Subject: Protein purification systems for our rental fleet

We rent laboratory equipment to biotech groups, and we pay for every repair ourselves. We need a benchtop liquid chromatography system that purifies proteins. We would take 1,200 a year and aim at €14,000 each.

It must blend two buffer streams into a gradient and deliver up to 25 mL/min at up to 200 bar. Each stream should choose among at least six buffers. The system should switch between four columns, send the result to any of ten vessels, and take samples from a Luer syringe. It must read conductivity, pH, and absorbance at any wavelength from 220 to 600 nm. The liquids are salty water-based buffers, 1 M sodium hydroxide for cleaning and 20 % ethanol for storage.

Our customers' benches are full. Allow 600 mm of width and 550 mm of depth, mains plug aside. A shelf hangs 950 mm above the bench. Five 1-litre bottles, 8 kg in all, must find room within that space. Dry, the system may weigh 60 kg, the limit of our lifting trolley.

It often runs overnight with nobody present, sometimes in a cold room at 4 °C, otherwise at up to 35 °C. Air from an empty bottle must not reach a column, and a leak must not reach the electrics. We need IP21 and compliance with IEC 61010-1. Supply is 100 to 240 V through an IEC C14 inlet, 300 W at most.

We stock fittings for 1/16 inch tube (10-32 coned) and 1/8 inch tube (5/16-24 flat-bottomed), so please keep to those.

One technician with hand tools must be able to change pump seals, and swap a pump, valve or detector, from the front with the system still on its bench.

The designer's answer:

**What has to fit on the bench**

The pressure sets the forces and the bench sets the shape. 200 bar is 20 MPa, so every square millimetre of piston or valve face carries 20 N. Salt rules out plain steel in the liquid's path. Service from the front means that whatever wears must stand at the front or come out that way.

The bottles decide the layout. A 1-litre bottle is 103 mm across its bead. Beside a 535 mm cabinet, even a single file makes 638 mm, and I have 600. So they stand on top, in a formed tray whose well rests on a steel deck. The deck carries the 80 N and the tray only catches spills. The well's floor is at 549 mm and the bottle tops at 768 mm. Lifted over the tray's 582 mm rim, a bottle reaches 801 mm, still under the shelf.

A stack of separate instruments would be simpler to swap, but each would need its own case and supply, which the price won't bear. I choose one upright face: liquid in front, most electrics behind, and pumps, valves and detectors as modules that slide in from the front. The face is a 12 mm aluminium plate with seats, windows and holder rails milled in. It holds about 2.0 million mm³ of metal, or 5.4 kg. In steel it would weigh nearly 16 kg, and the extra 10 kg would use up the whole margin below 60 kg.

**A steady 25 mL/min at 200 bar**

A syringe pump gives smooth flow, but a 25 mL syringe lasts one minute. With a 25 mm bore it also pushes 9.8 kN. Two small pistons working in turn are far lighter. A 3.2 mm sapphire piston has 8.04 mm² and carries 161 N. With a 6.7 mm stroke it moves 54 µL, so two pistons at 232 rpm give 25.0 mL/min. Each stream gets such a pump.

Plain eccentrics would let the flow fall to zero twice a turn. I shape the cams so that each piston delivers over 210°, with 30° of overlap in which one gains the speed that the other loses. The lift is then 2.13 mm per radian. With the return spring's 54 N, the shaft needs (161 + 54) × 2.13 = 0.46 N m before friction. I rate the drive at 0.85 N m there, so the motor must give 0.28 N m at 696 rpm, which its torque curve at 24 V has to confirm.

The motor can't sit on the end of the camshaft: the outer cam face is 34.5 mm from the middle and the motor is 42 mm long, but half the window is only 66 mm. It goes behind, with a 3:1 toothed belt tensioned by sliding the motor. The camshaft is 12 mm alloy steel in two 6901 bearings, and the cams are of the same steel.

The heads are titanium, turned and milled, for pressure and salt. Each piston floats in a T-slot of its push rod and leaves from the front. Behind the seal, a rolling membrane on the piston pumps rinse liquid, so salt doesn't dry on the sapphire.

**Thirty-eight streams to switch**

Eight inlets for each pump, twelve outlets and both ends of five columns would need 38 solenoid valves. Six rotary valves do it, including one for injection and one for pH. All share one housing, shaft and 3 N m stepper gearmotor; springs, rotor and stator differ.

The injection and column valves see 200 bar. Their springs press with 1,960 N. On the column valve's 10 mm land that is 25 MPa before the grooves raise it, against 20 MPa. At a friction of 0.28 it turns with 1,960 × 0.28 × 3.33 mm = 1.8 N m; at 0.39 it needs 2.5 N m. The other valves have a 14.4 mm land, where those springs would cost 2.6 N m for nothing. They get 660 N: 4 MPa and 0.9 N m. Friction holds the position, so there is no brake, and a Hall sensor reads the angle.

Rotors and stators are PPSU, which stands caustic and 20 % ethanol. Most kinds run at 1,200 a year, too few for moulds with a dozen slanted cores, so I turn them and drill the ports in jigs. Whatever creeps past a rotor is stopped by an O-ring on the shaft and drips from a weep hole in front of the panel.

**Mixing and reading**

The mixer holds 1.4 mL, or 3.4 s of flow at full rate. A coil ring turns a magnet through the wall at 600 rpm, so no shaft needs a seal. Its 2 mN m has to be proved with the thickest buffer.

For absorbance, LEDs are cheap but each gives one colour. I take a xenon flash lamp and a turning grating of 1,200 lines/mm. At the end of its travel, 26° past the zero order, it passes 2 × 833 nm × sin 26° × cos 13.3° = 711 nm. Its spring pulls 10 N at 18 mm, or 0.18 N m, and keeps the gearhead's play on one side; the 3 N m motor hardly notices. A fibre brings the light to a 2 mm flow cell at the front. The conductivity cell has a thermistor, because the same buffer reads differently at 4 °C and 35 °C.

**Shells, boards and leads**

Covers, floor and deck are laser-cut steel sheet, all bent except the flat rear cover. One mould makes the panel for all six valves, 7,200 a year, and the pH valve's copy gets one extra hole. The blank panel that carries the relief valve gets two. Pillar, base strip and top cap are moulded ABS with 1° draft. The trays are vacuum-formed PP with sides that lean 12°.

Motors, bearings, seals, check and relief valves, optics, sensors and the 24 V supply are bought. One four-core cable takes power and the bus to each module, and hangs in a loop so that the module can be drawn out. The two inlet valves carry air sensors that stop the pumps.

**Putting it together, and taking it apart**

Floor, front plate and left cover come first, then the front trim, guides, pumps and pressure monitor. Divider, deck and right cover follow, then the other modules, tray and rear cover. Columns and tubing come last. Each module is built on the bench, plugged in and slid home on its guides.

For piston seals, the technician frees the tubes and inlet manifold, then takes out two M4 screws per head. To free a pump, the pressure monitor comes off its two pins, and a glued tube clip is peeled from the pump's upper screw. I accept both as extra steps in a pump swap.

**Check against the brief**

- Flow: to be tested. The swept volume is 25.0 mL/min at 232 rpm, with no margin for compression and valve leakage, so the shaft must run slightly faster at 200 bar.
- 200 bar: to be tested. The valve faces are finish-turned, and their flatness and wear decide whether they seal. The mixer's neck swells, so its O-ring is a hard 90 Shore grade.
- Gradient: provided by two pumps and the mixer; how evenly they blend, from the slowest flow to the fastest, is to be tested.
- Salt, caustic and ethanol: open. The O-rings at the mixer, purge valves, inlet manifolds, pH electrode and flow cell are FKM, which caustic attacks. They must become EPDM, at the mixer again in 90 Shore.
- Buffers, columns, vessels: met, with 8 inlets per stream, 5 columns and 12 outlets, one of them for waste. Syringe: met, with a Luer port.
- Wavelength: 711 nm met by geometry; light at 220 nm to be tested.
- pH and conductivity: provided, accuracy to be tested. The pH valve and its cell hold only 5 bar, so nothing downstream may be throttled hard. A blocked outlet tube could still burst them and spray caustic, so a relief valve to waste sits ahead of the pH valve, on the blank panel beside it. It opens at 4 bar and must keep the pressure below 5 bar with both pumps at full speed, 50 mL/min, which has to be proved with the outlet blocked. Its extra volume may blur the peaks a little; how much has to be measured at the outlet. The flow restrictor takes 2 bar of the 4 and leaves 2 bar for the drag of the outlet tubes; whether the valve then stays shut in a normal run has to be tested.
- Width 535 mm of 600: met. Depth about 485 mm of 550, with tubes and sockets: met. Height about 840 mm at the tubes' crest, under a shelf at 950: met.
- Bottles: met, five on top.
- Mass: met by estimate, 50 kg of the 60 allowed.
- Power: met by estimate, 7 A at 24 V, or 168 W, which leaves 132 W of the 300 for the supply's losses.
- 4 to 35 °C, air stop, leaks, IP21 and IEC 61010-1: to be tested. No vent slot in the outer shell is wider than 5 mm, lip seals lie under the bottle tray, and the mains earth has its own stud.
- Fittings: met. Small M5 barbs would do for the pumps' rinse tubes, but you don't stock them, so the rinse housings have 5/16-24 flat-bottomed ports for 1/8 inch tube, with a check valve pressed in under each lower port. Whether that tube passes the rinse flow, 1.3 mL a stroke or 0.3 L/min at 232 rpm, has to be tested. C14 inlet: met.
- Front service: met for pumps, valves and detectors, with the two extra steps at the pumps; the tall column is unclamped before the UV detector's module comes out. Supply and master board need the rear cover off.
- €14,000: not costed; parts and assembly have to be priced at 1,200 a year before release. The shared valve drive, the single valve-panel mould, bent covers and turned valve parts serve it.

design.py (build123d, millimetres) builds the pieces and their assembly, and ends with product, the parts list, where each made piece names the folder of its shop programs. Its other words: bodies: what moves as one, the first standing still; joins: how the copies of a body hold; joints: a tree, each at 0 in the pose drawn; stops: copies that meet at the end of a range; couples: gears, screws, belts and cables; followers: pushed along until they touch; springs: their two ends; cables: drawn only; order: each copy with the way it comes from, and how far; show: about six seconds of the product at work; bends: pressed aside as the other moves; carries: the load of its use; yearly: how many are made in a year; spec: the ratings, loads, sizes and flows of such a product; drives: what moves each axis. Part 1 of 6:

FILE: design.py
"""Benchtop protein chromatography system: two piston pumps, six rotary valves, a mixer and a UV monochromator."""

import math
from functools import cache

from build123d import *


# ---- Cabinet. x from the left edge, y back from the grey face, z up from the bench.
WIDTH, DEPTH, HEIGHT = 535, 385, 623
REACH = 85  # pillar and base strip stand so far before the face
UNDERSIDE, STRIP_TOP, SEAM, SLOPE_FOOT, RIM, SHOULDER = 24, 55, 91, 539, 579, 609
SLOPE_TOP = 24  # depth that is left at the top of the pillar's slope
PILLAR_X = 480
LEFT_R, RIGHT_R, WET_R = 8, 22, 20  # lower corners of the cabinet, and of the wet side
PLATE, RECESS = 12, 6  # front plate and the seats of the modules in it
SHEET, FLOOR_T, LIP = 1.5, 2, 19.5
BEND = 2 * SHEET  # outside radius
# The cut edges of floor, deck, liner and covers are brushed to R0.3, and those of front plate, UV panel and skids chamfered 0.3; all are drawn square
BACK = DEPTH - SHEET
LIP_HOLE = 12.5
DECK_Z, DIVIDER_Y, INNER_X = 544.5, 260, (21, 478)
TRIM_WALL, WALL, DRAFT = 3, 2.5, 1
TRIM_RIM, SPACER = 10, 70
SHUT_OFF, SEAM_LIP = 3.5, 3  # the lean of a window's edges, where a mould's halves shut on each other; the lips inside the pillar's seam
FEET = [(x, y) for x in (58, 445) for y in (40, 350)]
SKID, SKID_X, SKID_Y = (65, 320, 5), (111.5, 407.5), 195
SKID_HOLES = (-140, 140)
SIDE_RAILS, SIDE_RAIL_Y, SIDE_RAIL_L = (163.5, 328, 492.5), 188, 300
RAIL_PITCH, RAIL_SLOT, RAIL_EYE = 26, 4, 7.5
RAIL_LIP, RAIL_DEPTH, RAIL_TEE, RAIL_CHANNEL = 1.5, 4, 6, 5.8  # T-slot for DIN 562 M3 square nuts, which turn 8 degrees in it
SIDE_BAR, SIDE_STUDS, SIDE_EYE = (SIDE_RAIL_L + 16, 40, 6), (-135, 0, 135), (SIDE_RAIL_L - RAIL_EYE + 1) / 2  # the nuts' tracks behind the left cover
FRONT_RAILS = [(18, 464, 554), (18, 109, 113), (341, 388, 292)]  # from x, to x, middle of the pair
BAR_D, BAR_X, BAR_Z, BAR_R, BAR_END = 10, 8.5, 617.5, 15, PILLAR_X - 0.5
BAR_SCREWS = (60, 250, 440)
TRAY_T, WELL, WELL_AT, WELL_DEPTH = 2.9, (415, 330), (247.5, 190), 33
TRAY_TOP = RIM + TRAY_T + 0.2  # a formed wall varies so much
DRIP, DRIP_AT, DRIP_DEPTH, DRIP_T = (464, 73), (245, -37.5), 12, 1.7
KEYPAD, KEYPAD_AT, KEYPAD_SINK = (33, 92), (507.5, 451), 0.6
NICHE, NICHE_AT, NICHE_DEPTH, LEDGE_Z = (44, 178), (40, 192), 13.5, 108
TROUGH, TROUGH_Z, TROUGH_DEPTH, TROUGH_MARGIN = (8, 24, 67), (325, 604), 11, 7.5  # the inlet tubes' channel in the liner: its edges before the face, its ends
TUBE_TABS = [(388, 20, 30), (495, 20, 30), (556, 10, 20)]  # they keep the tubes in it: height, width, free end
LEFT_SCREWS, RIGHT_SCREWS, BOTTOM_SCREWS = (60, 239, 554), (70, 310, 580), (60, 200, 340)
FLOOR_SCREWS, FLOOR_SCREW_Z, DECK_SCREWS, DECK_SCREW_Z = (160, 270, 380), 39, (60, 250, 440), 533
LEFT_FOOT_X, RIGHT_FOOT_X, DIVIDER_FOOT, DIVIDER_HEAD = 19, 502, (60, 250, 460), (30, 467)
STRIP_POSTS, PILLAR_POSTS = [(90, 35), (425, 35), (508, 65)], [(508, 130), (508, 515)]
LINER_SCREWS, CAP_SCREWS = (97, 300, 560), (60, 195, 330)
MASTER, MASTER_AT, MASTER_HOLES = (180, 90), (250, 290), [(x, y) for x in (-85, 0, 85) for y in (-40, 40)]
SUPPLY_AT, SUPPLY_HOLES = (300, 450), [(x, y) for x in (-75, 75) for y in (-25, 25)]
GROMMETS = [(120, 320), (380, 320)]
FANS, FAN_T, FAN_HOLES = [(200, 450), (340, 450)], 25, [(x, y) for x in (-35.75, 35.75) for y in (-35.75, 35.75)]  # 80 mm fans
INLET_AT, NETWORK_AT, BUS_SOCKETS = (450, 130), (90, 200), [(90, 240), (90, 270)]
EARTH_AT, FLOOR_EARTHS = (400, 130), {"main earth": (455, 310), "floor bond": (350, 335)}  # clinch studs: on the rear cover; on the floor for the inlet's wire alone, and for the cover's
LOCK_WASHER_T, LUG_T, LUG_L, LUG_D = 0.5, 0.8, 17, 4.5
DRIVER_HOLE, REAR_SHIFT = 8.5, 20  # a long key passes the rear lips, beside their own screws
TRAY_PINS, TRAY_SEAL = [(38, 90), (38, 290), (120, 23), (375, 23)], 6
GUIDE, GUIDE_T, GUIDE_PLAY, GUIDE_DROP, GUIDE_SCREWS = (36, 100), 2, 0.2, 19.7, (-10, 10)  # the runners that modules slide home on

# ---- Modules. Their frame: x to the right, y up, z out of the face.
PANEL, PANEL_R, PANEL_T, PANEL_GAP, GASKET_T = (74, 86), 10, 5, 0.6, 1.5
PANEL_SCREW, AXIS_Y, OPENING, EDGE_R, FILM_T = -35, 2.5, (64, 64), 1.5, 0.5
COLUMNS, ROW_3, ROWS = (52, 145), (52, 133.5, 215, 296.5, 430), [476.5 - 95 * k for k in range(4)]
BAYS = {
    "Top blank": (COLUMNS[0], ROWS[0]), "Column": (COLUMNS[1], ROWS[0]),
    "Injection": (COLUMNS[0], ROWS[1]), "Conductivity": (COLUMNS[1], ROWS[1]),
    **{name: (x, ROWS[2]) for name, x in zip(("Outlet", "pH", "Relief", "Inlet A", "Inlet B"), ROW_3)},
    "Mixer": (COLUMNS[0], ROWS[3]),
}
BOSS_X, BOSS_Z, POCKET = 24, -11, 1.4  # and how deep a module's screw lies in its panel
BOX, BOX_R, BOX_L, CARRIER_HALF, STANDOFF = 60, 2.5, 135, 27, 6
BOX_SCREW, BOARD_BACK, LEAD_HOLE = (22, 60), 102, 5  # a lead's JST SH plug passes such a hole
BOARD_T, NODE, NODE_HOLES = 1.6, (60, 48), [(x, y) for x in (-26, 26) for y in (-20, 20)]
CORE_PLUGS = {"bus": (25.5, 0), "motor": (-26, 0), "sensor": (-15, -20)}
NODE_PLUGS = {**CORE_PLUGS, "stirrer": (-26.5, 11.5), "analogue 1": (7, 20.5), "analogue 2": (16, 20.5)}
PH_PLUGS, CELL_PLUGS = {**CORE_PLUGS, "electrometer": (17, 20.5)}, {"bus": CORE_PLUGS["bus"], "cell": (-25.5, 0)}
UV_BOARD, UV_BOARD_HOLES = (76, 76), [(x, y) for x in (-34, 34) for y in (-34, 34)]
UV_PLUGS = {"bus": (33.5, -14), "motor": (-34, -14), "sensor": (-23, -34), "lamp": (33.5, 8), "sample": (-8, 34), "reference": (8, 34)}
AMP, AMP_HOLES, AMP_PLUGS = (46, 20), [(-19, 0), (19, 0)], {"in": (-12, 0), "out": (12, 0)}
MASTER_PLUGS = {
    **{f"bus {k + 1}": (-67.5 + 17.5 * (k % 7) + 21 * (k % 7 > 3), 39 if k < 7 else -39) for k in range(14)},
    "supply": (83, 20), "fan 2": (83, 0), "keypad": (83, -20), "network": (-83, 20), "fan 1": (-83, -2), "pressure": (-83, -20),
}
JACK_PEGS = [(-78.75, MASTER_PLUGS["network"][1] + y) for y in (-5.7, 5.7)]  # RJ45 jack

# ---- Valves
VALVE_D, INLET_D, VALVE_SEAT, SEAL_Z, VALVE_BORE = 40, 55, 16, 14, 25
VALVE_COLLAR_D, VALVE_COLLAR_H = 45, 9  # it stands on the panel, round the housing
VALVE_BACK, THRUST_Z, BUSH_Z, SENSOR_Z, STEM_END, STEM_SLOT = -25, -6, -14, -17.5, -22, 4.05
FLANGE_T, FLANGE_PILOT, FLANGE_SCREWS = 2.5, (38, 3), (20, 160, 200, 340)  # centres the gearhead in the housing
STATOR_SCREW_R, STATOR_SCREWS, PH_SCREWS, STATOR_SCREW_Z = 16.25, (45, 135, 225, 315), (105, 225, 345), 25
DOWEL_ANGLE, AIR_LEAD, GAUGE_LEADS, WEEP_Z = 75, 285, (7, 180), 11.5  # on the screws' circle
STATOR_CONE, INLET_CONE, PH_TOP = [(20, 23), (11, 36)], [(27.5, 31), (18, 39)], 42
OUTER_RING, INNER_RING, INLET_RING = (18.3, 25.5, 35), (13, 33.1, 48), (23, 34.8, 50)  # radius, height and tilt of the ports
ROTOR_D, ROTOR_T, ROTOR_PINS, LAND_H, STACK = 22, 5, (-6.5, 8), 0.8, 6  # unequal pins let the rotor in one way only
# Inlet, outlet and pH valves: 660 N on this land are 4 MPa, twice the outlet's 20 bar, and cost 0.9 N m at a friction of 0.28.
LAND_R, ORIFICE_R, ORIFICE, GROOVE = 7.2, 6, 1, 0.5
# Injection and column valves: 1960 N on these lands leave 28 to 33 MPa against 200 bar, and cost 1.8 N m at 0.28, 2.5 N m at 0.39.
FINE_LANDS, LOOP_R, COLUMN_R, RING_R, FINE_ORIFICE, VEE = {"Injection": 4.6, "Column": 5}, 3.2, 2.6, 4, 0.6, 0.87  # V grooves of 60 degrees
PH_RING, PH_LINK, CELL_ORIFICES = 2.4, 4.2, (45, 90)
CHANNEL, WIDE_CHANNEL, DRILL_REACH = 0.8, 1.5, 13.5
AIR_SENSOR, AIR_SENSOR_D, GAUGE_Z = (0, -16), 11, 19.8
ELECTRODE_ANGLE, ELECTRODE_Z, PH_SOCKET, NUT_GRIP, NUT_TOP = 57, 30, (-22.5, 22.5), 7, 18
NUT_TIP = -8
GEAR_HOLES = [(x, y) for x in (-9.9, 9.9) for y in (-9.9, 9.9)]  # 28 mm circle of a 36 mm gearhead
SMALL_PORT = dict(tap=4.83, pitch=0.794, d=4, depth=5.8, tap_depth=4.6, coned=True)  # 10-32 UNF coned port for 1/16 inch tube
CONE, PILOT_D, PILOT_L = 40, 1.65, 0.8  # the cone closes the ferrule, and the pilot's end stops the tube
CONE_L = (SMALL_PORT["d"] - PILOT_D) / 2 / math.tan(math.radians(CONE / 2))
TUBE_STOP = SMALL_PORT["depth"] + CONE_L + PILOT_L
LARGE_PORT = dict(tap=7.94, pitch=1.058, d=6.9, depth=8, tap_depth=6.4, flat=True)  # 5/16-24 UNF flat-bottom port for 1/8 inch tube

# ---- Pumps. Their frame lies between the heads.
PUMPS, PUMP_Z = {"A": 195, "B": 380}, 160
PUMP_PANEL, PUMP_PANEL_Y, PUMP_SCREW, PUMP_OPENING, PUMP_OPENING_Y = (144, 166), -8, -70, (132, 88), 6
PUMP_CLIPS, DOUBLE_CLIP = [(-57, 61.5), (-6, 61.5)], (10, 17)
PUMP_TOP_SCREW, PUMP_GROOVE, PUMP_GASKET_RIM = PUMP_CLIPS[1], 8, 6  # the panel lands on metal inside its gasket's groove; a second screw lies under a tube clip
HEAD_X, HEAD_SCREW, HEAD_D, HEAD_FLAT, HEAD_Z, WING, RIB, PORT_Z = 32, 18, 48, 20, 28, 24, (12, 32), 15
COLLAR_D, COLLAR_T, RINSE_PORT = 60, 8, 15
HEAD_BEVEL, WING_Z, WING_R = 6, (10, 17), 12
ROD_D, ROD_FOOT, PILOT_DEPTH, SHAFT_BEARING = 11.96, 3.5, 4, (23.99, 6)  # bearing 6901
PISTON_D, PISTON_L, PISTON_Z, THROW = 3.2, 40, 1, 3.35  # 54 microlitres a stroke
CAM_R, CAM_T, CAM_HUB, OVERLAP, ROLLER = 23.5, 5, (22, 11.5), 30, (4, 13, 5)  # the roller, a bearing 624, runs at that radius at half stroke
BLOCK, BLOCK_BACK, SPRING_SEAT, FOOT_Z = (120, 56), -50, -40, -65
BLOCK_SCREWS = [(x, y) for x in (-HEAD_X, HEAD_X) for y in (-21.5, 21.5)]
CHEEK_X, CHEEK_T, CHEEK, CHEEK_SCREW = 9, 8, (80, 60), 19
CAM_Z, CAM_ENDS, PULLEY_X, PULLEY_T, PULLEY_HUB = -99.5, (-46, 56), 55, 10, 6.5
PULLEY_PIN = PULLEY_X - PULLEY_T - PULLEY_HUB / 2
BELT_PITCH, BIG_TEETH, SMALL_TEETH, CENTRES = 3, 60, 20, 72.5  # HTD 270-3M
MOTOR_X, BRACKET_T, TAKE_UP = 33, 3, 3  # the motor slides so far each way to tension the belt
MOTOR_HOLES = [(x, y) for x in (-23.57, 23.57) for y in (-23.57, 23.57)]  # NEMA 23
PUMP_BOX_Y, PUMP_BOX_L, PUMP_BOX_SCREWS, PUMP_BOARD, FORK_HOLES = -36, (8, 208), [(-15, -18), (-15, -40)], 165, (-9, 9)
PUMP_GUIDES = (-22, 22)
PURGE_Y, PURGE_H, PURGE_D, PURGE_PORT, BOLT_D, BOLT_TOP = 26, 12, 22, 6.5, 15, 18.5
BANJO_Y, BANJO_H, ARM_Y, TEE_Y, TEE_TILT = -36, 16, -47, -52, 25

# ---- Pressure monitor
MONITOR_AT, MONITOR, MONITOR_T, MONITOR_FOOT = (287.5, 149.5), (45, 114), 22, 4
GAUGE_Y, GAUGE_D, GAUGE_H, GAUGE_SCREWS = 26.5, 30, 30, [(x, y) for x in (-10.5, 10.5) for y in (-5, 5)]
JUNCTION_Y, JUNCTION_D, JUNCTION_SEAM, JUNCTION_H, JUNCTION_SCREWS = -37.5, 36, 24, 35, [(-11, 2), (11, 2)]
JUNCTION_A, JUNCTION_B, JUNCTION_VENT = 6, 18.5, (0, -3)  # each pump's ports lie at one height
JUNCTION_PORTS = {"A out": 135, "A 1": 217, "A 2": 260, "B out": 45, "B 2": 323, "B 1": 283}
MONITOR_PINS, MONITOR_LOCK, MONITOR_AMP = (-45.5, 45.5), 7, -3  # it stands on two pins, and comes off from the front to free the pumps

# ---- Mixer, conductivity cell, restrictor
MIXER_D, MIXER_OUT, MIXER_FOOT, MIXER_SCREW, MIXER_LEAD = 30, 30, -38.5, 9, -18
MIXER_FLANGE, MIXER_HOLD, MIXER_WAIST, MIXER_GRIP, MIXER_CAP_TOP, MIXER_PIN, MIXER_TOP = 10, 26, 28, 36, 52, 56, 60
CHAMBER_D, CHAMBER_FLOOR, CHAMBER_TOP, MIXER_NECK = 11, 16, 31, 42  # 1.4 mL
SLEEVE, MIXER_KEY, COIL_ROOM, COIL_FLOOR = (18, 20, 19), 2.8, 27.1, 5.6
CELL, CELL_Y, CELL_PORT, CELL_SCREWS, ELECTRODES = (22, 41, 20), 4.5, 13, [(-6.5, 13), (6.5, -13)], (-4, 4)
CELL_COVER = (34, 46, 30)
RESTRICTOR_AT, RESTRICTOR_ANGLE, RESTRICTOR_SPLAY, DIAPHRAGM_T = (86, -50, 242), 59, 32, 1.5
RELIEF, RELIEF_Y, RELIEF_SCREWS = (40, 24, 20), 9.5, [(-14, 7.5), (14, 7.5)]  # the relief valve ahead of the pH valve

# ---- UV monitor. Its frame lies in the middle of its panel.
UV_AT, UV_PANEL, UV_OPENING, UV_SCREW = (335, 430.5), (268, 179), (250, 146), 82
UV_RAILS = [(-108, 107, -45.5), (58, 107, 55.5)]
DETECTOR_AT, DETECTOR, DETECTOR_END, DETECTOR_Z, DETECTOR_FRONT, DETECTOR_CROWN = (-33, 54.5), (158, 40), 12.5, 38, 72, 6
FLOW_CELL_X, BARREL_D, LIGHT_Z, LATCH_Z, BASE_T = -61, 32, 26, 60, 4
DETECTOR_SCREWS, POST_SCREWS, REFERENCE_AT, UV_GUIDES = (-38, 68), (-11, 11), (-110, 62), (-80, 52)
BENCH_AT, BENCH_LEFT, BENCH_RIGHT, BENCH_HALF, BENCH_H = (52, -10), -76, 70, 52, 58  # it stands back on spacers, which leaves room for the fibre's plugs and bend
BENCH_WALL, BENCH_FLOOR, ROOM_LEFT, LAMP_BOSS_Y, BEAM_Y, BEAM_Z = 8, 5, -46, -12, 18, 28
GRATING, GRATING_X, GRATING_ANGLE, GRATING_GAP, ZERO_ORDER = (25, 25, 6), 36, -3.4, 4.5, -10  # it turns about its own face, and stands at 280 nm
EXIT_ARM, EXIT_ANGLE = 100, 26.6  # the fibre looks at the grating
LENS_D, LENS_T, LENS_R, LENS_GAP, ARC_BACK = 10, 4.6, 8.3, 16.3, 9  # f 9 in the UV: arc and slit each lie 2 f from a principal plane, so the arc is imaged on the slit at full size
SLIT_D, SLIT_T = 8, 1
FILTER, FILTER_R, FILTER_ANGLE, FILTER_LEG = (22, 14, 1), 75.5, 172.5, 16  # it swings into the beam above 380 nm and stops the second order
HOME_R, HOME_GAP = 60, 0.5
ANCHOR_R, ANCHOR_Y, ANCHOR_Z = 18, -25, 52
SPIGOT, DETECTOR_SPIGOT, SOCKET_OUT, PLUG_L = 5, 10, 2.2, 36  # unequal spigots let the flow cell in one way only
LIGHT_PATH, LIGHT_BORE, LIGHT_GUIDE_D, LIGHT_GUIDES = 2, 2.2, 3, {"Lamp": 28, "Detector": 12}  # the cell's land between two shoulders sets the path
BENCH_SCREWS = [(x, y) for x in (-35, 45) for y in (-35.5, 35.5)]
LID_T, LID_SCREWS, LID_BOARD = 2, [(x, y) for x in (-35, 50) for y in (-48, 48)], -26
HOOD_X, HOOD_BACK, HOOD_SCREWS, HOOD_SCREW_Z, LAMP_EARS = (-118, 122), 220, (-25, 30), 50, (-25, 25)

# ---- Holders and what they hold
COLUMN_X, COLUMN_OUT, COLUMN_D, COLUMN_Z = 204, 42, 16, (343, 357, 662, 695)
CLAMP_PIVOT, CLAMP_SPRING, CLAMP_T, CLAMP_ROOT_R = (-28, 38), -61, 2.8, 1.5
CLAMP_SCREW, CLAMP_TONGUE = -4, -48  # the key reaches the screw through the lever's window
HOLDER_AT, HOLDER, HOLDER_COLUMNS, HOLDER_OUT, HOLDER_SCREWS = (262, 552), (50, 36, 40), (-10.6, 10.6), 25, (-12, 12)
BOTTLES, BOTTLE_H = [(148, 95), (276, 95), (383, 95), (260, 215), (397, 215)], 219
FACE_CLIPS = [(13, z) for z in (113, 239, 334, 429, 528)]
RELIEF_CLIP = (117, 150)  # holds the relief valve's waste tube

X, Y, Z = Vector(1, 0, 0), Vector(0, 1, 0), Vector(0, 0, 1)
PITCH = {2.5: 0.45, 3: 0.5, 4: 0.7, 5: 0.8, 6: 1}
CLEAR = {2.5: 2.9, 3: 3.4, 4: 4.5}
CLINCH_HOLE, STANDOFF_HOLE, TAPPING_HOLE = 5.4, 4.2, 2.3  # M3 clinch nuts take the standoffs' hole
LOW = (Align.CENTER, Align.CENTER, Align.MIN)
CUT = Mode.SUBTRACT


# ======================================================================== Features
def polar(r, angle, z=0):
    return Vector(r * math.cos(math.radians(angle)), r * math.sin(math.radians(angle)), z)


def spot(at=(0, 0, 0), z=Z, x=None):
    """A place, with its z axis and, where it matters, its x axis."""
    z = Vector(z).normalized()
    x = Vector(x) if x is not None else X if abs(z.X) < 0.9 else Y
    return Location(Plane(Vector(at), x - z * x.dot(z), z))


def hole(at, along, d, depth, **more):
    """A drilled hole: its mouth, its way, and the depth of its full diameter."""
    return dict(at=Vector(at), along=Vector(along).normalized(), d=d, depth=depth, **more)


def tapped(at, along, size, length, pitch=None, **more):
    pitch = pitch or PITCH[size]
    return hole(at, along, round(size - pitch, 2), round(length + 2.5 * pitch, 1), tap=size, tap_depth=length, pitch=pitch, **more)


def screw_hole(at, along, size, depth, bore, sunk):
    """A clearance hole with a flat counterbore."""
    return [hole(at, along, bore, sunk, flat=True), hole(at, along, CLEAR[size], depth)]


def drill(holes):
    """Cuts holes into the piece that is being built."""
    tools = []
    for h in holes:
        r, lead = h["d"] / 2, h.get("lead", 1)
        steps = [(r, -lead)]
        if "tap" in h:
            steps = [(h["tap"] / 2, -lead), (h["tap"] / 2, h["tap_depth"]), (r, h["tap_depth"])]
        if "taper" in h:
            steps = [(h["taper"] / 2, -lead), (h["taper"] / 2, 0)]
        if "countersink" in h:
            steps = [(h["countersink"] / 2, -lead), (h["countersink"] / 2, 0), (r, h["countersink"] / 2 - r)]
        floor = [(0, h["depth"] + (0 if h.get("flat") else 0.6 * r))]
        if h.get("coned"):
            floor = [(PILOT_D / 2, h["depth"] + CONE_L), (PILOT_D / 2, TUBE_STOP), (0, TUBE_STOP + 0.3 * PILOT_D)]
        outline = [(0, -lead), *steps, (r, h["depth"]), *floor]
        tool = Solid.revolve(Face(Wire.make_polygon([(u, 0, v) for u, v in outline])), 360, Axis.Z)
        tools.append(spot(h["at"], h["along"]) * Rot(0, 0, 17) * tool)
    if tools:
        add(tools, mode=CUT, clean=False)


def turn(profile, mode=Mode.ADD):
    """Revolves a profile of (radius, z) about Z."""
    revolve(Face(Wire.make_polygon([(r, 0, z) for r, z in profile])), Axis.Z, mode=mode)


def turned(profile, holes=()):
    with BuildPart() as part:
        turn(profile)
        drill(holes)
    return part.part


def ring(bore, outer, low, high):
    return [(bore / 2, low), (outer / 2, low), (outer / 2, high), (bore / 2, high)]


def slab(size, radius, z=0, at=(0, 0)):
    """A rounded rectangle, to be extruded."""
    with BuildSketch(Plane.XY.offset(z)) as sketch:
        with Locations(at):
            RectangleRounded(*size, radius) if radius else Rectangle(*size)
    return sketch.sketch


def outline(corners, plane=Plane.XY):
    """A polygon of (x, y) or (x, y, corner radius), to be extruded."""
    with BuildSketch(plane) as sketch:
        area = sum(a[0] * b[1] - a[1] * b[0] for a, b in zip(corners, [*corners[1:], corners[0]]))
        Polygon(*[c[:2] for c in (corners if area > 0 else corners[::-1])], align=None)
        for x, y, radius in (c for c in corners if len(c) > 2):
            fillet(sketch.vertices().sort_by_distance((x, y, 0))[0], radius)
    return sketch.sketch


def discs(points, d, plane=Plane.XY):
    with BuildSketch(plane) as sketch:
        with Locations(*points):
            Circle(d / 2)
    return sketch.sketch


def hexagon(across_flats, z):
    with BuildSketch(Plane.XY.offset(z)) as sketch:
        RegularPolygon(across_flats / 2, 6, major_radius=False)
    return sketch.sketch


def slots(points, length, width, angle=0):
    with BuildSketch() as sketch:
        with Locations(*points):
            SlotOverall(length, width, rotation=angle)
    return sketch.sketch


def flutes(d, count, cutter, depth, z):
    """The scallops of a grip."""
    return discs([polar(d / 2 + cutter / 2 - depth, 360 * k / count) for k in range(count)], cutter, Plane.XY.offset(z))


def pierce(sketch, depth=20):
    extrude(sketch, depth, both=True, mode=CUT)


def flange(a, b, leg, t=SHEET, r=None, down=False, angle=90):
    """Bends a leg up or down from the edge a-b of a sheet that lies to the left of it. leg: its outside height."""
    r, a, b = r or t, Vector(*a), Vector(*b)
    along = (b - a).normalized()
    out, up = along.cross(Z), -Z if down else Z
    centre = a + Z * (-r if down else t + r)
    on = lambda radius, turned_by: centre + (out * math.sin(math.radians(turned_by)) - up * math.cos(math.radians(turned_by))) * radius
    tip = (out * math.cos(math.radians(angle)) + up * math.sin(math.radians(angle))) * (leg - r - t)
    rim = [on(r + t, angle), on(r + t, angle) + tip, on(r, angle) + tip, on(r, angle)]
    edges = [Edge.make_three_point_arc(on(s, 0), on(s, angle / 2), on(s, angle)) for s in (r, r + t)]
    edges += [Edge.make_line(p, q) for p, q in [*zip(rim, rim[1:]), (on(r, 0), on(r + t, 0))]]
    extrude(Face(Wire(edges)), (b - a).length, dir=along)


def rectangle(x0, x1, y0, y1):
    return outline([(x0, y0), (x1, y0), (x1, y1), (x0, y1)])


def rail_lines(pairs):
    return [(x0, x1, y + side * RAIL_PITCH / 2) for x0, x1, y in pairs for side in (-1, 1)]


def capsule(length, d):
    """What a ball mill sweeps along X."""
    with BuildPart() as part:
        with BuildSketch():
            SlotCenterToCenter(length, d)
            split(bisect_by=Plane.XZ)
        revolve(axis=Axis.X)
    return part.part


def mill_rails(pairs):
    """T-slots for holders under z = 0, with an eye at each end where the nuts go in."""
    lines = rail_lines(pairs)
    for width, top in ((RAIL_SLOT, 0), (RAIL_TEE, -RAIL_LIP)):
        extrude([slab((x1 - x0, width), 0, top, ((x0 + x1) / 2, y)).face() for x0, x1, y in lines], -RAIL_DEPTH - top, mode=CUT)
    extrude(discs([(x, y) for x0, x1, y in lines for x in (x0, x1)], RAIL_EYE), -RAIL_DEPTH, mode=CUT)
    for x0, x1, y in lines:  # a round channel clears the screws' tips
        add(Pos((x0 + x1) / 2, y, RAIL_SLOT / 2 - RAIL_CHANNEL) * capsule(x1 - x0, RAIL_SLOT), mode=CUT)


def tapping_bosses(points, root, tip, d=6):
    """Bosses that hang from a moulded wall, cored for 2.9 mm screws."""
    for x, y in points:
        with Locations((x, y, tip)):
            Cone(d / 2 - 0.25, d / 2, root - tip + 0.5, align=LOW)
            Cone(TAPPING_HOLE / 2 + 0.04, TAPPING_HOLE / 2 - 0.04, min(root - tip, 12), align=LOW, mode=CUT)


# ======================================================================== Cabinet
def seats():
    """Each module's panel (middle, size) and opening (middle, size)."""
    return [
        *[((x, z), PANEL, (x, z + AXIS_Y), OPENING) for x, z in BAYS.values()],
        *[((x, PUMP_Z + PUMP_PANEL_Y), PUMP_PANEL, (x, PUMP_Z + PUMP_OPENING_Y), PUMP_OPENING) for x in PUMPS.values()],
        (UV_AT, UV_PANEL, UV_AT, UV_OPENING),
    ]


MODULE_SCREWS = [*[(x, z + PANEL_SCREW) for x, z in BAYS.values()], *[(UV_AT[0], UV_AT[1] + y) for y in (-UV_SCREW, UV_SCREW)]]
PUMP_SCREWS = [(x + u, PUMP_Z + v) for x in PUMPS.values() for u, v in ((0, PUMP_SCREW), PUMP_TOP_SCREW)]
PUMP_SEATS, PUMP_LAND = [(x, PUMP_Z + PUMP_PANEL_Y) for x in PUMPS.values()], [size + 2 * (PANEL_GAP - PUMP_GROOVE) for size in PUMP_PANEL]
LINER_X = PILLAR_X + LIP_HOLE
PLATE_SCREWS = {
    "left": [(LIP_HOLE, z) for z in LEFT_SCREWS], "right": [(WIDTH - LIP_HOLE, z) for z in RIGHT_SCREWS],
    "floor": [(x, FLOOR_SCREW_Z) for x in FLOOR_SCREWS], "deck": [(x, DECK_SCREW_Z) for x in DECK_SCREWS],
}
REAR_ROWS = {
    **PLATE_SCREWS, "right": [(x, z - REAR_SHIFT * (1 if z > DECK_Z else -1)) for x, z in PLATE_SCREWS["right"]], "deck": [(x + REAR_SHIFT, z) for x, z in PLATE_SCREWS["deck"]],
}
BAY_GUIDES = [(x, z + AXIS_Y - BOX / 2 - GUIDE_PLAY) for x, z in BAYS.values()]
PUMP_RUNNERS = [(x + u, PUMP_Z + PUMP_BOX_Y - GUIDE_PLAY) for x in PUMPS.values() for u in PUMP_GUIDES]
UV_RUNNERS = [(UV_AT[0] + u, UV_AT[1] + BENCH_AT[1] - BENCH_HALF - SHEET - GUIDE_PLAY) for u in UV_GUIDES]
ALL_GUIDES = BAY_GUIDES + PUMP_RUNNERS + UV_RUNNERS


def guide_screws(guides):
    return [(x + u, z - GUIDE_DROP) for x, z in guides for u in GUIDE_SCREWS]


PLATE_BUSHES = [KEYPAD_AT, (MONITOR_AT[0], MONITOR_AT[1] + MONITOR_AMP - AMP_PLUGS["out"][0])]
FRONT_PLATE_HOLES = [
    *[tapped((x, z, -RECESS), -Z, 4, PLATE - RECESS + 1.5) for x, z in MODULE_SCREWS + guide_screws(UV_RUNNERS)],
    *[tapped((x, z, -PANEL_T), -Z, 4, PLATE - PANEL_T + 1.5) for x, z in PUMP_SCREWS + guide_screws(PUMP_RUNNERS)],
    *[tapped((LINER_X, z, 0), -Z, 4, PLATE + 1.5) for z in LINER_SCREWS],
    *[hole((x, z, 0), -Z, CLEAR[4], PLATE + 0.3) for x, z in STRIP_POSTS + PILLAR_POSTS],
    *[hole((MONITOR_AT[0], MONITOR_AT[1] + y, 0), -Z, 4.97, PLATE + 1, ream=True) for y in MONITOR_PINS],
    *[hole((x, z, 0), -Z, 10, PLATE + 0.3) for x, z in PLATE_BUSHES],
    *[tapped((x, z, -PLATE), Z, 4, 7.6) for row in [*PLATE_SCREWS.values(), guide_screws(BAY_GUIDES)] for x, z in row],
]


def make_front_plate():
    with BuildPart() as part:
        extrude(outline([(0, UNDERSIDE, LEFT_R), (WIDTH, UNDERSIDE, RIGHT_R), (WIDTH, SHOULDER), (PILLAR_X, SHOULDER), (PILLAR_X, RIM), (0, RIM, 3)]), -PLATE)
        pierce(discs([(PILLAR_X - 4.5, RIM + 4.5)], 13))  # lets the tray into the corner
        extrude([slab((w + 2 * PANEL_GAP, h + 2 * PANEL_GAP), PANEL_R + PANEL_GAP, at=middle).face() for middle, (w, h), _, _ in seats()], -RECESS, mode=CUT)
        extrude([slab(PUMP_LAND, PANEL_R + PANEL_GAP - PUMP_GROOVE, -RECESS, middle).face() for middle in PUMP_SEATS], RECESS - PANEL_T)
        extrude([slab(window, 6.5, at=middle).face() for _, _, middle, window in seats()], -PLATE, mode=CUT)
        mill_rails(FRONT_RAILS)
        drill(FRONT_PLATE_HOLES)
    return part.part


def make_bay_guide():  # y runs back from the front plate, z down
    half, bend = GUIDE[0] / 2, 2 * GUIDE_T
    with BuildPart() as part:
        extrude(outline([(-half, bend), (half, bend), (half, GUIDE[1], 4), (-half, GUIDE[1], 4)]), GUIDE_T)
        flange((-half, bend), (half, bend), GUIDE_DROP + 6.3, GUIDE_T)
        pierce(discs([(x, GUIDE_DROP) for x in GUIDE_SCREWS], CLEAR[4], Plane.XZ), 3)
    return part.part


RIGHT_FOOT = [(RIGHT_FOOT_X, y) for y in BOTTOM_SCREWS]
FLOOR_NUTS = [*[(LEFT_FOOT_X, y) for y in BOTTOM_SCREWS], *[(x, DIVIDER_Y + LIP_HOLE) for x in DIVIDER_FOOT]]


def make_floor():
    front, rear, (x0, x1) = PLATE + 2 * FLOOR_T, BACK - 2 * FLOOR_T, (22, 496)
    with BuildPart() as part:
        extrude(rectangle(5, WIDTH - RIGHT_R, front, rear), FLOOR_T)
        flange((x0, front), (x1, front), 26, FLOOR_T)
        flange((x1, rear), (x0, rear), 26, FLOOR_T)
        pierce(discs(FEET, 10.5))  # DIN 929 M8 weld nuts
        pierce(discs(FLOOR_EARTHS.values(), 4))
        pierce(discs([*RIGHT_FOOT, *[(x, SKID_Y + y) for x in SKID_X for y in SKID_HOLES]], CLEAR[4]))
        pierce(slots([(185 + 15 * k, y) for k in range(11) for y in (90, 190)], 80, 5, 90))  # air comes in here
        pierce(discs([(x, z - UNDERSIDE) for x, z in PLATE_SCREWS["floor"] + STRIP_POSTS[:2]], CLEAR[4], Plane.XZ.offset(-PLATE)), 3)
        pierce(discs([(x, FLOOR_SCREW_Z - UNDERSIDE) for x in FLOOR_SCREWS], CLINCH_HOLE, Plane.XZ.offset(-BACK)), 3)
        pierce(discs(FLOOR_NUTS, CLINCH_HOLE))
    return part.part


SKID_TAPS = [tapped((0, y, SKID[2]), -Z, 4, SKID[2] + 1.5) for y in SKID_HOLES]


def make_skid():
    with BuildPart() as part:
        extrude(slab(SKID[:2], 8), SKID[2])
        drill(SKID_TAPS)
    return part.part


SIDE_FRONT, SIDE_REAR, SIDE_FOOT = PLATE + BEND, BACK - BEND, UNDERSIDE + FLOOR_T
SIDE_STUD_PLACES = [(SIDE_RAIL_Y + y, z) for z in SIDE_RAILS for y in SIDE_STUDS]


def make_left_cover():
    """x runs back, y up, z into the cabinet."""
    low, high = SIDE_FOOT + BEND, RIM - BEND
    with BuildPart() as part:
        extrude(rectangle(SIDE_FRONT, SIDE_REAR, low, high), SHEET)
        flange((SIDE_FRONT + 2, low), (SIDE_REAR - 2, low), LEFT_FOOT_X + 7)
        flange((SIDE_REAR, low), (SIDE_REAR, high), LIP)
        flange((SIDE_REAR, high), (SIDE_FRONT, high), 14)
        flange((SIDE_FRONT, high), (SIDE_FRONT, low), LIP)
        heights = [z for _, _, z in rail_lines([(0, 0, z) for z in SIDE_RAILS])]
        pierce(slots([(SIDE_RAIL_Y, z) for z in heights], SIDE_RAIL_L, RAIL_SLOT))
        pierce(discs([(SIDE_RAIL_Y + side * SIDE_EYE, z) for side in (-1, 1) for z in heights], RAIL_EYE))
        pierce(discs(SIDE_STUD_PLACES, 3))  # flush clinch studs, which the paint hides
        pierce(discs([(z, LIP_HOLE) for z in LEFT_SCREWS], CLEAR[4], Plane.YZ.offset(PLATE)), 2)
        pierce(discs([(z, LIP_HOLE) for z in LEFT_SCREWS], CLINCH_HOLE, Plane.YZ.offset(BACK)), 2)
        pierce(discs([(y, LEFT_FOOT_X) for y in BOTTOM_SCREWS], CLEAR[4], Plane.XZ.offset(-SIDE_FOOT)), 2)
    return part.part


SIDE_TRACKS = [(-SIDE_EYE, SIDE_EYE, 0)]
SIDE_RAIL_HOLES = [hole((x, 0, -RAIL_LIP), -Z, CLEAR[3], SIDE_BAR[2] + 0.3) for x in SIDE_STUDS]


def make_side_rail():  # a pair of nut tracks; the left cover is their lip
    with BuildPart() as part:
        extrude(slab(SIDE_BAR[:2], 0, -RAIL_LIP), -SIDE_BAR[2])
        mill_rails(SIDE_TRACKS)
        drill(SIDE_RAIL_HOLES)
    return part.part


CAP_X = (PILLAR_X + WIDTH) / 2


def make_right_cover():  # x runs back, y up, z out of the cabinet
    low, high = SIDE_FOOT + RIGHT_R, SHOULDER - BEND
    inward = lambda x: x - WIDTH + SHEET
    with BuildPart() as part:
        extrude(rectangle(SIDE_FRONT, SIDE_REAR, low, high), SHEET)
        flange((SIDE_FRONT + 2, low), (SIDE_REAR - 2, low), 42, r=RIGHT_R - SHEET, down=True)
        flange((SIDE_REAR, low + 4), (SIDE_REAR, high), LIP, down=True)
        flange((SIDE_REAR, high), (SIDE_FRONT, high), 53, down=True)
        flange((SIDE_FRONT, high), (SIDE_FRONT, low + 4), LIP, down=True)
        pierce(discs([(z, inward(WIDTH - LIP_HOLE)) for z in RIGHT_SCREWS], CLEAR[4], Plane.YZ.offset(PLATE)), 2)
        for row, d in ((PLATE_SCREWS, DRIVER_HOLE), (REAR_ROWS, CLINCH_HOLE)):
            pierce(discs([(z, inward(x)) for x, z in row["right"]], d, Plane.YZ.offset(BACK)), 2)
        pierce(discs([(y, inward(x)) for x, y in RIGHT_FOOT], CLINCH_HOLE, Plane.XZ.offset(-SIDE_FOOT)), 2)
        pierce(discs([(y, inward(CAP_X)) for y in CAP_SCREWS], CLEAR[3], Plane.XZ.offset(-SHOULDER)), 2)
    return part.part


def around(centre, points):
    return [(centre[0] + x, centre[1] + y) for x, y in points]


REAR_SCREWS = [point for row in REAR_ROWS.values() for point in row]


def make_rear_cover():  # sockets and vents
    bar_left, bar_top = BAR_X - 4.5, BAR_Z + 4.5
    with BuildPart() as part:
        extrude(outline([(0, UNDERSIDE, LEFT_R), (WIDTH, UNDERSIDE, RIGHT_R), (WIDTH, SHOULDER), (BAR_END, SHOULDER), (BAR_END, bar_top, 2),
                         (bar_left, bar_top, BAR_R + 4.5), (bar_left, RIM + 3), (0, RIM + 3, 2)]), SHEET)
        pierce(discs(REAR_SCREWS + [p for fan in FANS for p in around(fan, FAN_HOLES)], CLEAR[4]))
        pierce(discs([EARTH_AT], 4))
        pierce(discs([(x, BAR_Z) for x in BAR_SCREWS], CLEAR[3]))
        for k in range(5):
            pierce(slots([(x, z + 8 * row) for x, z in FANS for row in {-k, k}], round(2 * math.sqrt(38**2 - (8 * k) ** 2)), 4))
        pierce(slab((28, 48), 1, at=INLET_AT))  # IEC 60320 C14 inlet with switch and fuse
        pierce(slab((15, 17), 1, at=NETWORK_AT))  # RJ45 coupler
        for at in BUS_SOCKETS:  # D-sub 9
            pierce(slab((20, 11), 2, at=at))
    return part.part


def make_divider():  # carries supply and master board, away from the wet side
    (x0, x1), low, high = INNER_X, SIDE_FOOT + BEND, DECK_Z - BEND
    with BuildPart() as part:
        extrude(rectangle(x0, x1, low, high), SHEET)
        flange((x0 + 8, low), (x1, low), LIP + 2, down=True)
        flange((x1, high), (x0, high), LIP + 2, down=True)
        pierce(slots([(50 + 14 * k, z) for k in range(9) for z in (410, 490)], 60, 6, 90))
        pierce(discs(around(MASTER_AT, MASTER_HOLES), STANDOFF_HOLE))
        pierce(discs(around(SUPPLY_AT, SUPPLY_HOLES), CLEAR[4]))
        pierce(discs(GROMMETS, 24))
        pierce(discs(PLATE_SCREWS["deck"], DRIVER_HOLE))
        pierce(discs([(x, SHEET - LIP_HOLE) for x in DIVIDER_FOOT], CLEAR[4], Plane.XZ.offset(-SIDE_FOOT)), 2)
        pierce(discs([(x, SHEET - LIP_HOLE) for x in DIVIDER_HEAD], STANDOFF_HOLE, Plane.XZ.offset(-DECK_Z)), 2)
    return part.part


def make_deck():
    """Carries the bottle tray; its right leg is the tray's side wall."""
    x0, x1 = INNER_X
    with BuildPart() as part:
        extrude(rectangle(x0, x1, SIDE_FRONT, SIDE_REAR), SHEET)
        flange((x0, SIDE_FRONT), (x1, SIDE_FRONT), 22, down=True)
        flange((x1, SIDE_REAR), (x0, SIDE_REAR), 22, down=True)
        flange((x1, SIDE_FRONT), (x1, SIDE_REAR), SHOULDER - DECK_Z)
        pierce(discs([(x, DIVIDER_Y + LIP_HOLE) for x in DIVIDER_HEAD], CLEAR[3]))
        pierce(discs(TRAY_PINS, 6.5))
        for row, y, d in ((PLATE_SCREWS, PLATE, CLEAR[4]), (PLATE_SCREWS, BACK, DRIVER_HOLE), (REAR_ROWS, BACK, CLINCH_HOLE)):
            pierce(discs([(x, z - DECK_Z) for x, z in row["deck"]], d, Plane.XZ.offset(-y)), 2)
    return part.part


def formed_tool(size, well, well_at, depth, corner, skin=0.0):
    """A tray lies upside down on its tool: a drafted hump on a plate. skin: the sheet on it."""
    with BuildPart() as part:
        extrude(slab(size, 0, skin), -5 - skin)
        extrude(slab((well[0] + 2 * skin, well[1] + 2 * skin), corner + skin, skin, well_at), depth, taper=12)
        fillet(part.faces().sort_by(Axis.Z)[-1].edges(), 3 + skin)
        fillet(part.faces().filter_by(Plane.XY).sort_by(Axis.Z)[1].inner_wires()[0].edges(), 4.5 - skin)
    return part.part


def formed_tray(size, well, well_at, depth, corner, t):
    with BuildPart() as part:
        add(formed_tool(size, well, well_at, depth, corner, t))
        add(formed_tool((size[0] + 2, size[1] + 2), well, well_at, depth, corner), mode=CUT)
    return part.part


TRAY = (PILLAR_X - 1, BACK - 0.5)
TRAY_FORM = (TRAY, WELL, (WELL_AT[0] - TRAY[0] / 2, TRAY[1] / 2 - WELL_AT[1]), WELL_DEPTH, 25)
DRIP_FORM = (DRIP, (DRIP[0] - 18, DRIP[1] - 18), (0, 0), DRIP_DEPTH, 14)


def make_bottle_tray():
    return formed_tray(*TRAY_FORM, TRAY_T)


def make_drip_tray():
    return formed_tray(*DRIP_FORM, DRIP_T)


BAR_FOOT = TRAY_TOP + 0.3
BAR_TAPS = [tapped((x, BAR_Z, -BAR_D / 2), Z, 3, 6) for x in BAR_SCREWS]


def make_tray_rail():
    with BuildPart() as part:
        with BuildLine() as path:
            FilletPolyline((BAR_X, BAR_FOOT), (BAR_X, BAR_Z), (BAR_END, BAR_Z), radius=BAR_R)
        sweep(discs([(BAR_X, 0)], BAR_D, Plane.XZ.offset(-BAR_FOOT)), path.line)
        drill(BAR_TAPS)
    return part.part


def slope(inset):
    """The pillar's slope, moved inward: its foot on the front and its head under the top, as (y, z)."""
    run, fall = HEIGHT - SLOPE_FOOT, REACH - SLOPE_TOP
    lean = math.atan2(fall, run)
    return (SLOPE_FOOT - inset * math.tan(lean / 2), REACH - inset), (HEIGHT - inset, SLOPE_TOP - inset * math.tan(math.pi / 4 - lean / 2))


def end_at_seam(side, inset):
    """Pillar and base strip part here; each leans away from the other by its draft."""
    seam = Plane((0, SEAM + side * inset, 0), X, (0, side, -math.tan(math.radians(0.55))))
    end = split(bisect_by=seam).faces().filter_by(seam)[0]
    if inset:
        fillet([e for e in end.edges() if e.center().Z > 1], inset / 2)


def window_lean(height):
    """How far a window's edge leans on its way up from z = -1."""
    return (height + 1) * math.tan(math.radians(SHUT_OFF))


def seam_window():  # pillar and base strip are open to each other between their lips
    left, right, top = PILLAR_X - TRIM_RIM, WIDTH - TRIM_WALL - SEAM_LIP, REACH - TRIM_RIM
    return outline([(left, -1), (right, -1), (right - window_lean(top), top, 3), (left, top)], Plane.XZ.offset(-SEAM))


@cache
def pillar_body(inset):
    foot, head = slope(inset)
    with BuildPart() as part:
        extrude(rectangle(PILLAR_X + inset, WIDTH - inset, SEAM - 20, HEIGHT - inset), REACH - inset, taper=DRAFT)
        split(bisect_by=Plane((0, *foot), X, (0, head[1] - foot[1], foot[0] - head[0])))
        fillet([e for e in part.edges() if e.center().Z > 1 and e.center().Y > SEAM], 5 - inset)
        end_at_seam(1, inset)
    return part.part


def trim_bosses(points):
    """Bosses for M4 heat-set inserts."""
    for x, y in points:
        with Locations((x, y, SPACER)):
            Cone(4.4, 4.6, REACH - SPACER - 2, align=LOW)
            Cylinder(2.5, 6, align=LOW, mode=CUT)
            Cone(2.3, 2.15, REACH - SPACER - TRIM_WALL, align=LOW, mode=CUT)

def pillar_window():
    """The liner's place."""
    foot, head = slope(TRIM_RIM)
    with BuildPart() as part:
        extrude(outline([(SEAM, -1), (SEAM, foot[1]), foot, head, (head[0] + window_lean(head[1]), -1)], Plane.YZ.offset(PILLAR_X)), TRIM_RIM, both=True)
        extrude(seam_window(), TRIM_RIM, both=True)
    return part.part


def make_pillar():
    with BuildPart() as part:
        add(pillar_body(0))
        add(pillar_body(TRIM_WALL), mode=CUT)
        add(pillar_window(), mode=CUT)
        extrude(slab((KEYPAD[0] + 0.4, KEYPAD[1] + 0.4), 2.2, REACH - KEYPAD_SINK, KEYPAD_AT), 2, mode=CUT)
        extrude(discs([KEYPAD_AT], 10, Plane.XY.offset(REACH)), -TRIM_WALL, mode=CUT)
        trim_bosses(PILLAR_POSTS)
    return part.part


@cache
def strip_body(inset):
    left, right, low, high, top = inset, WIDTH - inset, UNDERSIDE + inset, STRIP_TOP - inset, SEAM + 20
    corners = [(left, low, LEFT_R - inset + 1), (right, low, RIGHT_R - inset), (right, top), (PILLAR_X + inset, top), (PILLAR_X + inset, high, WET_R + inset), (left, high, 7 - inset)]
    with BuildPart() as part:
        extrude(outline(corners), REACH - inset, taper=DRAFT)
        fillet([e for e in part.faces().sort_by(Axis.Z)[-1].edges() if e.center().Y < top - 5], 5 - inset)
        end_at_seam(-1, inset)
    return part.part


def strip_window():
    """The drip tray's place."""
    left, right, top = TRIM_RIM + 2, PILLAR_X + TRIM_RIM, REACH - TRIM_RIM
    with BuildPart() as part:
        extrude(outline([(left - window_lean(top), -1), (right, -1), (right, top), (left, top)], Plane.XZ.offset(-SEAM)), SEAM - STRIP_TOP + TRIM_RIM)
        extrude(seam_window(), TRIM_RIM, both=True)
    return part.part


def make_base_strip():
    with BuildPart() as part:
        add(strip_body(0))
        add(strip_body(TRIM_WALL), mode=CUT)
        add(strip_window(), mode=CUT)
        trim_bosses(STRIP_POSTS)
    return part.part


@cache
def cap_body(inset):
    with BuildPart() as part:
        extrude(rectangle(PILLAR_X + inset, WIDTH - inset, inset, DEPTH - inset), HEIGHT - SHOULDER - inset, taper=DRAFT)
        fillet([e for e in part.edges() if e.center().Z > 1 and e.center().Y > 10], 5 - inset)
        if inset:  # the end that meets the pillar is square outside, and round inside
            fillet([e for e in part.edges() if e.center().Z > 1 and e.center().Y < inset + 1], inset / 2)
    return part.part


def make_top_cap():
    with BuildPart() as part:
        add(cap_body(0))
        add(cap_body(WALL), mode=CUT)
        tapping_bosses([(CAP_X, y) for y in CAP_SCREWS], HEIGHT - SHOULDER - WALL, 0)
    return part.part


@cache
def channel_mouth(grown=0):
    """It runs up the liner and follows the pillar's slope. x runs forward, y up."""
    (foot_y, _), _ = slope(TRIM_RIM + TROUGH_MARGIN)
    (back, inner, front), (low, top) = TROUGH, TROUGH_Z
    head_x = front - (top - foot_y) * (REACH - SLOPE_TOP) / (HEIGHT - SLOPE_FOOT)
    with BuildSketch() as sketch:
        add(outline([(inner, low, 8), (front, low, 8), (front, foot_y, 15), (head_x, top, 4), (back, top, 4), (back, foot_y + inner, 15), (inner, foot_y, 15)]))
        if grown:
            offset(amount=grown)
    return sketch.sketch


def make_liner():
    """The pillar's wet side. x runs forward, y up, z to the left."""
    (foot_y, front), (top, head_x) = slope(TRIM_RIM + 0.5)
    low, sill, (x, y) = STRIP_TOP + WET_R, LEDGE_Z - BEND, NICHE_AT
    with BuildPart() as part:
        extrude(outline([(BEND, low), (front, low), (front, foot_y), (head_x, top), (BEND, top)]), SHEET)
        pierce(outline([(x - 20, sill, 3), (x + 20, sill, 3), (x + 20, y + 87, 10), (x - 20, y + 87, 10)]))
        with BuildSketch() as window:
            add(channel_mouth())
            for z, width, end in TUBE_TABS:
                add(outline([(end, z - width / 2, 3), (REACH, z - width / 2), (REACH, z + width / 2), (end, z + width / 2, 3)]), mode=CUT)
        pierce(window.sketch)
        flange((x + 12, sill), (x - 12, sill), 20)  # the rinse tube stands on this tab
        flange((BEND, low), (front, low), WET_R + SHEET + 3, r=WET_R, angle=75)
        flange((BEND, top - 8), (BEND, low + 12), LIP, down=True)
        pierce(discs([(z, SHEET - LIP_HOLE) for z in LINER_SCREWS], CLEAR[4], Plane.YZ), 2)
    return part.part


@cache
def niche_body(skin):
    with BuildPart() as part:
        extrude(slab((NICHE[0] + 2 * skin, NICHE[1] + 2 * skin), 10 + skin), NICHE_DEPTH + skin, taper=10)
        fillet(part.faces().sort_by(Axis.Z)[-1].edges(), 3 + skin)
    return part.part


def make_rinse_niche():
    with BuildPart() as part:
        add(niche_body(2))
        extrude(slab((NICHE[0] + 12, NICHE[1] + 8), 14), 2)
        add(niche_body(0), mode=CUT)
    return part.part


@cache
def channel_body(skin):
    with BuildPart() as part:
        extrude(channel_mouth(skin), TROUGH_DEPTH + skin, dir=Z, taper=2 * DRAFT)
        fillet(part.faces().sort_by(Axis.Z)[-1].edges(), 1 + skin)
    return part.part


def make_tube_channel():
    with BuildPart() as part:
        add(channel_body(2))
        extrude(channel_mouth(4), 2, dir=Z)
        add(channel_body(0), mode=CUT)
        mirror(about=Plane.YZ, mode=Mode.REPLACE)  # it lies on the liner's back
    return part.part


# ======================================================================== Standard modules
CARRIER_BOSSES = [(-BOSS_X, 0), (BOSS_X, 0), (0, BOSS_X)]
BOSSES = [*CARRIER_BOSSES, (0, -BOSS_X)]
PANEL_BOSSES = around((0, AXIS_Y), BOSSES)
CARRIER_SCREWS = [tuple(polar(BOSS_X, a))[:2] for a in FLANGE_SCREWS]
MIXER_Y = MIXER_FOOT + (MIXER_FLANGE + MIXER_HOLD) / 2


@cache
def panel_room():
    with BuildPart() as part:
        extrude(slab((PANEL[0] - 2 * WALL, PANEL[1] - 2 * WALL), PANEL_R - WALL, -PANEL_T), PANEL_T - WALL, taper=DRAFT)
    return part.part


def panel(windows=(), bosses=PANEL_BOSSES):
    """A standard panel with its one screw pocket; windows: (x, y, diameter)."""
    with BuildPart() as part:
        extrude(slab(PANEL, PANEL_R, -PANEL_T), PANEL_T, taper=DRAFT)
        fillet(part.faces().sort_by(Axis.Z)[-1].edges(), EDGE_R)
        add(panel_room(), mode=CUT)
        with Locations((0, PANEL_SCREW, -PANEL_T)):
            Cone(6.5, 6.6, PANEL_T - WALL + 0.2, align=LOW)
        drill([hole((0, PANEL_SCREW, 0), -Z, 8.6, POCKET, flat=True), hole((0, PANEL_SCREW, 0), -Z, CLEAR[4], PANEL_T)])
        tapping_bosses(bosses, -WALL, BOSS_Z)
        for x, y, d in windows:
            extrude(discs([(x, y)], d), -WALL, mode=CUT)
    return part.part


def make_blank_panel():
    return panel(bosses=())


def make_valve_panel():
    bore, outer = VALVE_D / 2 + 0.2, VALVE_COLLAR_D / 2
    with BuildPart() as collar:
        revolve(outline([(bore, -WALL), (bore + 1, -WALL), (bore + 1, 0), (outer + 0.2, 0), (outer, VALVE_COLLAR_H, 0.8), (bore + 0.15, VALVE_COLLAR_H)], Plane.XZ), Axis.Z)
    with BuildPart() as part:
        add(panel([(0, AXIS_Y, 2 * bore + 1)]))
        with Locations((0, AXIS_Y)):
            add(collar.part)
    return part.part


PH_PANEL_HOLES = [hole((PH_SOCKET[0], PH_SOCKET[1] + AXIS_Y, 0), -Z, 6.2, WALL + 0.5)]


def make_ph_panel():
    with BuildPart() as part:
        add(make_valve_panel())
        drill(PH_PANEL_HOLES)
    return part.part


RELIEF_PANEL_HOLES = [hole((x, y, 0), -Z, CLEAR[3], WALL + 0.5) for x, y in around((0, RELIEF_Y), RELIEF_SCREWS)]


def make_relief_panel():
    with BuildPart() as part:
        add(make_blank_panel())
        drill(RELIEF_PANEL_HOLES)
    return part.part


def make_cell_panel():
    return panel([(0, CELL_Y, 15), *[(x, y + CELL_Y, CLEAR[3]) for x, y in CELL_SCREWS]])


def make_mixer_panel():
    return panel([(0, MIXER_LEAD, LEAD_HOLE + 1.5), *[(x, MIXER_Y, CLEAR[3]) for x in (-MIXER_SCREW, MIXER_SCREW)]])


def make_mixer_film():
    """The wipe-clean polyester face of the mixer's panel."""
    with BuildPart() as part:
        extrude(slab((PANEL[0] - 9, PANEL[1] - 9), 5.5), FILM_T)
        pierce(slab((MIXER_D + 1, 42), 1.5, at=(0, MIXER_Y - 11)))
    return part.part


def gasket(size, window, window_y, screws):
    """Closed-cell foam, which its panel squeezes by a third."""
    with BuildPart() as part:
        extrude(slab((size[0] + 0.8, size[1] + 0.8), PANEL_R + 0.4), GASKET_T)
        pierce(slab(window, 6.5, at=(0, window_y)))
        for y in screws:
            pierce(discs([(0, y)], CLEAR[4]))
    return part.part


def make_gasket():
    return gasket(PANEL, OPENING, AXIS_Y, [PANEL_SCREW])


def make_pump_gasket():
    return gasket(PUMP_PANEL, [size - 2 * PUMP_GASKET_RIM for size in PUMP_PANEL], 0, [])


def make_uv_gasket():
    return gasket(UV_PANEL, (UV_OPENING[0] + 1, UV_OPENING[1] + 1), 0, [-UV_SCREW, UV_SCREW])


CARRIER_AXIS = BOX / 2 - SHEET


def make_carrier():  # holds a module's drive and board; y runs back from its upright leg
    half, wall = CARRIER_HALF, Plane.XZ.offset(-SHEET / 2)
    top = CARRIER_AXIS + half
    with BuildPart() as part:
        extrude(outline([(-half, BEND), (half, BEND), (half, BOX_L, 2), (-half, BOX_L, 2)]), SHEET)
        flange((-half, BEND), (half, BEND), top)
        for side in (-1, 1):  # leads pass the corners
            pierce(outline([(side * (half + 1), top + 1), (side * (half - 13), top + 1), (side * (half + 1), top - 13)], wall), 1)
        pierce(discs([(0, CARRIER_AXIS)], 36.6, wall), 1)
        pierce(discs(around((0, CARRIER_AXIS), CARRIER_BOSSES + CARRIER_SCREWS), 3.2, wall), 1)
        pierce(discs([BOX_SCREW, *[(y, BOARD_BACK + x) for x, y in NODE_HOLES]], STANDOFF_HOLE), 2)
    return part.part


BOX_HOLES = [hole((BOX_SCREW[0], -BOX / 2, -BOX_SCREW[1]), Y, CLEAR[3], SHEET + 0.5)]


def make_module_box():
    with BuildPart() as part:
        extrude(slab((BOX, BOX), BOX_R), -BOX_L)
        extrude(slab((BOX - 2 * SHEET, BOX - 2 * SHEET), BOX_R - SHEET), -BOX_L, mode=CUT)
        drill(BOX_HOLES)
    return part.part


def board(size, holes):
    with BuildPart() as part:
        extrude(slab(size, 0), BOARD_T)
        pierce(discs(holes, 3.2))
    return part.part


def make_node_board():
    return board(NODE, NODE_HOLES)


def make_ph_board():
    return board(NODE, NODE_HOLES)


def make_pump_board():
    return board(NODE, NODE_HOLES)


def make_conductivity_board():
    return board(NODE, NODE_HOLES)


def make_uv_board():
    return board(UV_BOARD, UV_BOARD_HOLES)


def make_master_board():
    return board(MASTER, MASTER_HOLES + JACK_PEGS)


def make_amplifier_board():
    return board(AMP, AMP_HOLES)


# ======================================================================== Valves
HOUSING_PROFILE = [
    (FLANGE_PILOT[0] / 2, VALVE_BACK), (27.5, VALVE_BACK), (28, VALVE_BACK + 0.5), (28, BOSS_Z), (VALVE_D / 2, BOSS_Z), (VALVE_D / 2, VALVE_SEAT - 0.4), (VALVE_D / 2 - 0.4, VALVE_SEAT),
    (VALVE_BORE / 2 + 0.4, VALVE_SEAT), (VALVE_BORE / 2, VALVE_SEAT - 1), (VALVE_BORE / 2, THRUST_Z), (6.4, THRUST_Z), (6, THRUST_Z - 0.4), (6, BUSH_Z), (17.5, BUSH_Z),
    (17.5, VALVE_BACK + FLANGE_PILOT[1] + 0.3), (FLANGE_PILOT[0] / 2, VALVE_BACK + FLANGE_PILOT[1] + 0.3),
]
HOUSING_HOLES = [
    *[tapped(polar(STATOR_SCREW_R, a, VALVE_SEAT), -Z, 3, 11.5) for a in sorted({*STATOR_SCREWS, *PH_SCREWS})],
    hole(polar(STATOR_SCREW_R, DOWEL_ANGLE, VALVE_SEAT), -Z, 2.48, 4.6, ream=True),
    *[hole((x, y, BOSS_Z), -Z, 3.2, BOSS_Z - VALVE_BACK + 0.3, lead=0.2) for x, y in BOSSES],
    *[tapped((x, y, VALVE_BACK), Z, 3, 7.5) for x, y in CARRIER_SCREWS],
    *[hole(polar(STATOR_SCREW_R, a, VALVE_SEAT), -Z, LEAD_HOLE, VALVE_SEAT - SENSOR_Z) for a in (AIR_LEAD, *GAUGE_LEADS)],
    hole(polar(28, 135, SENSOR_Z), -polar(1, 135), LEAD_HOLE + 0.5, 11.5), tapped(polar(28, 45, SENSOR_Z), -polar(1, 45), 5, 12),
    hole((0, -VALVE_D / 2, WEEP_Z), Y, 2, 8),  # what passes the rotor drips out here, in front of the shaft's seal
]


def make_valve_housing():
    return turned(HOUSING_PROFILE, HOUSING_HOLES)


GEAR_Z = VALVE_BACK - FLANGE_T
FLANGE_PROFILE = [(11.01, GEAR_Z), (28, GEAR_Z), (28, VALVE_BACK), (FLANGE_PILOT[0] / 2 - 0.02, VALVE_BACK), (FLANGE_PILOT[0] / 2 - 0.02, VALVE_BACK + FLANGE_PILOT[1] - 0.3),
                  (FLANGE_PILOT[0] / 2 - 0.3, VALVE_BACK + FLANGE_PILOT[1]), (17.3, VALVE_BACK + FLANGE_PILOT[1]), (17.3, VALVE_BACK), (11.01, VALVE_BACK)]
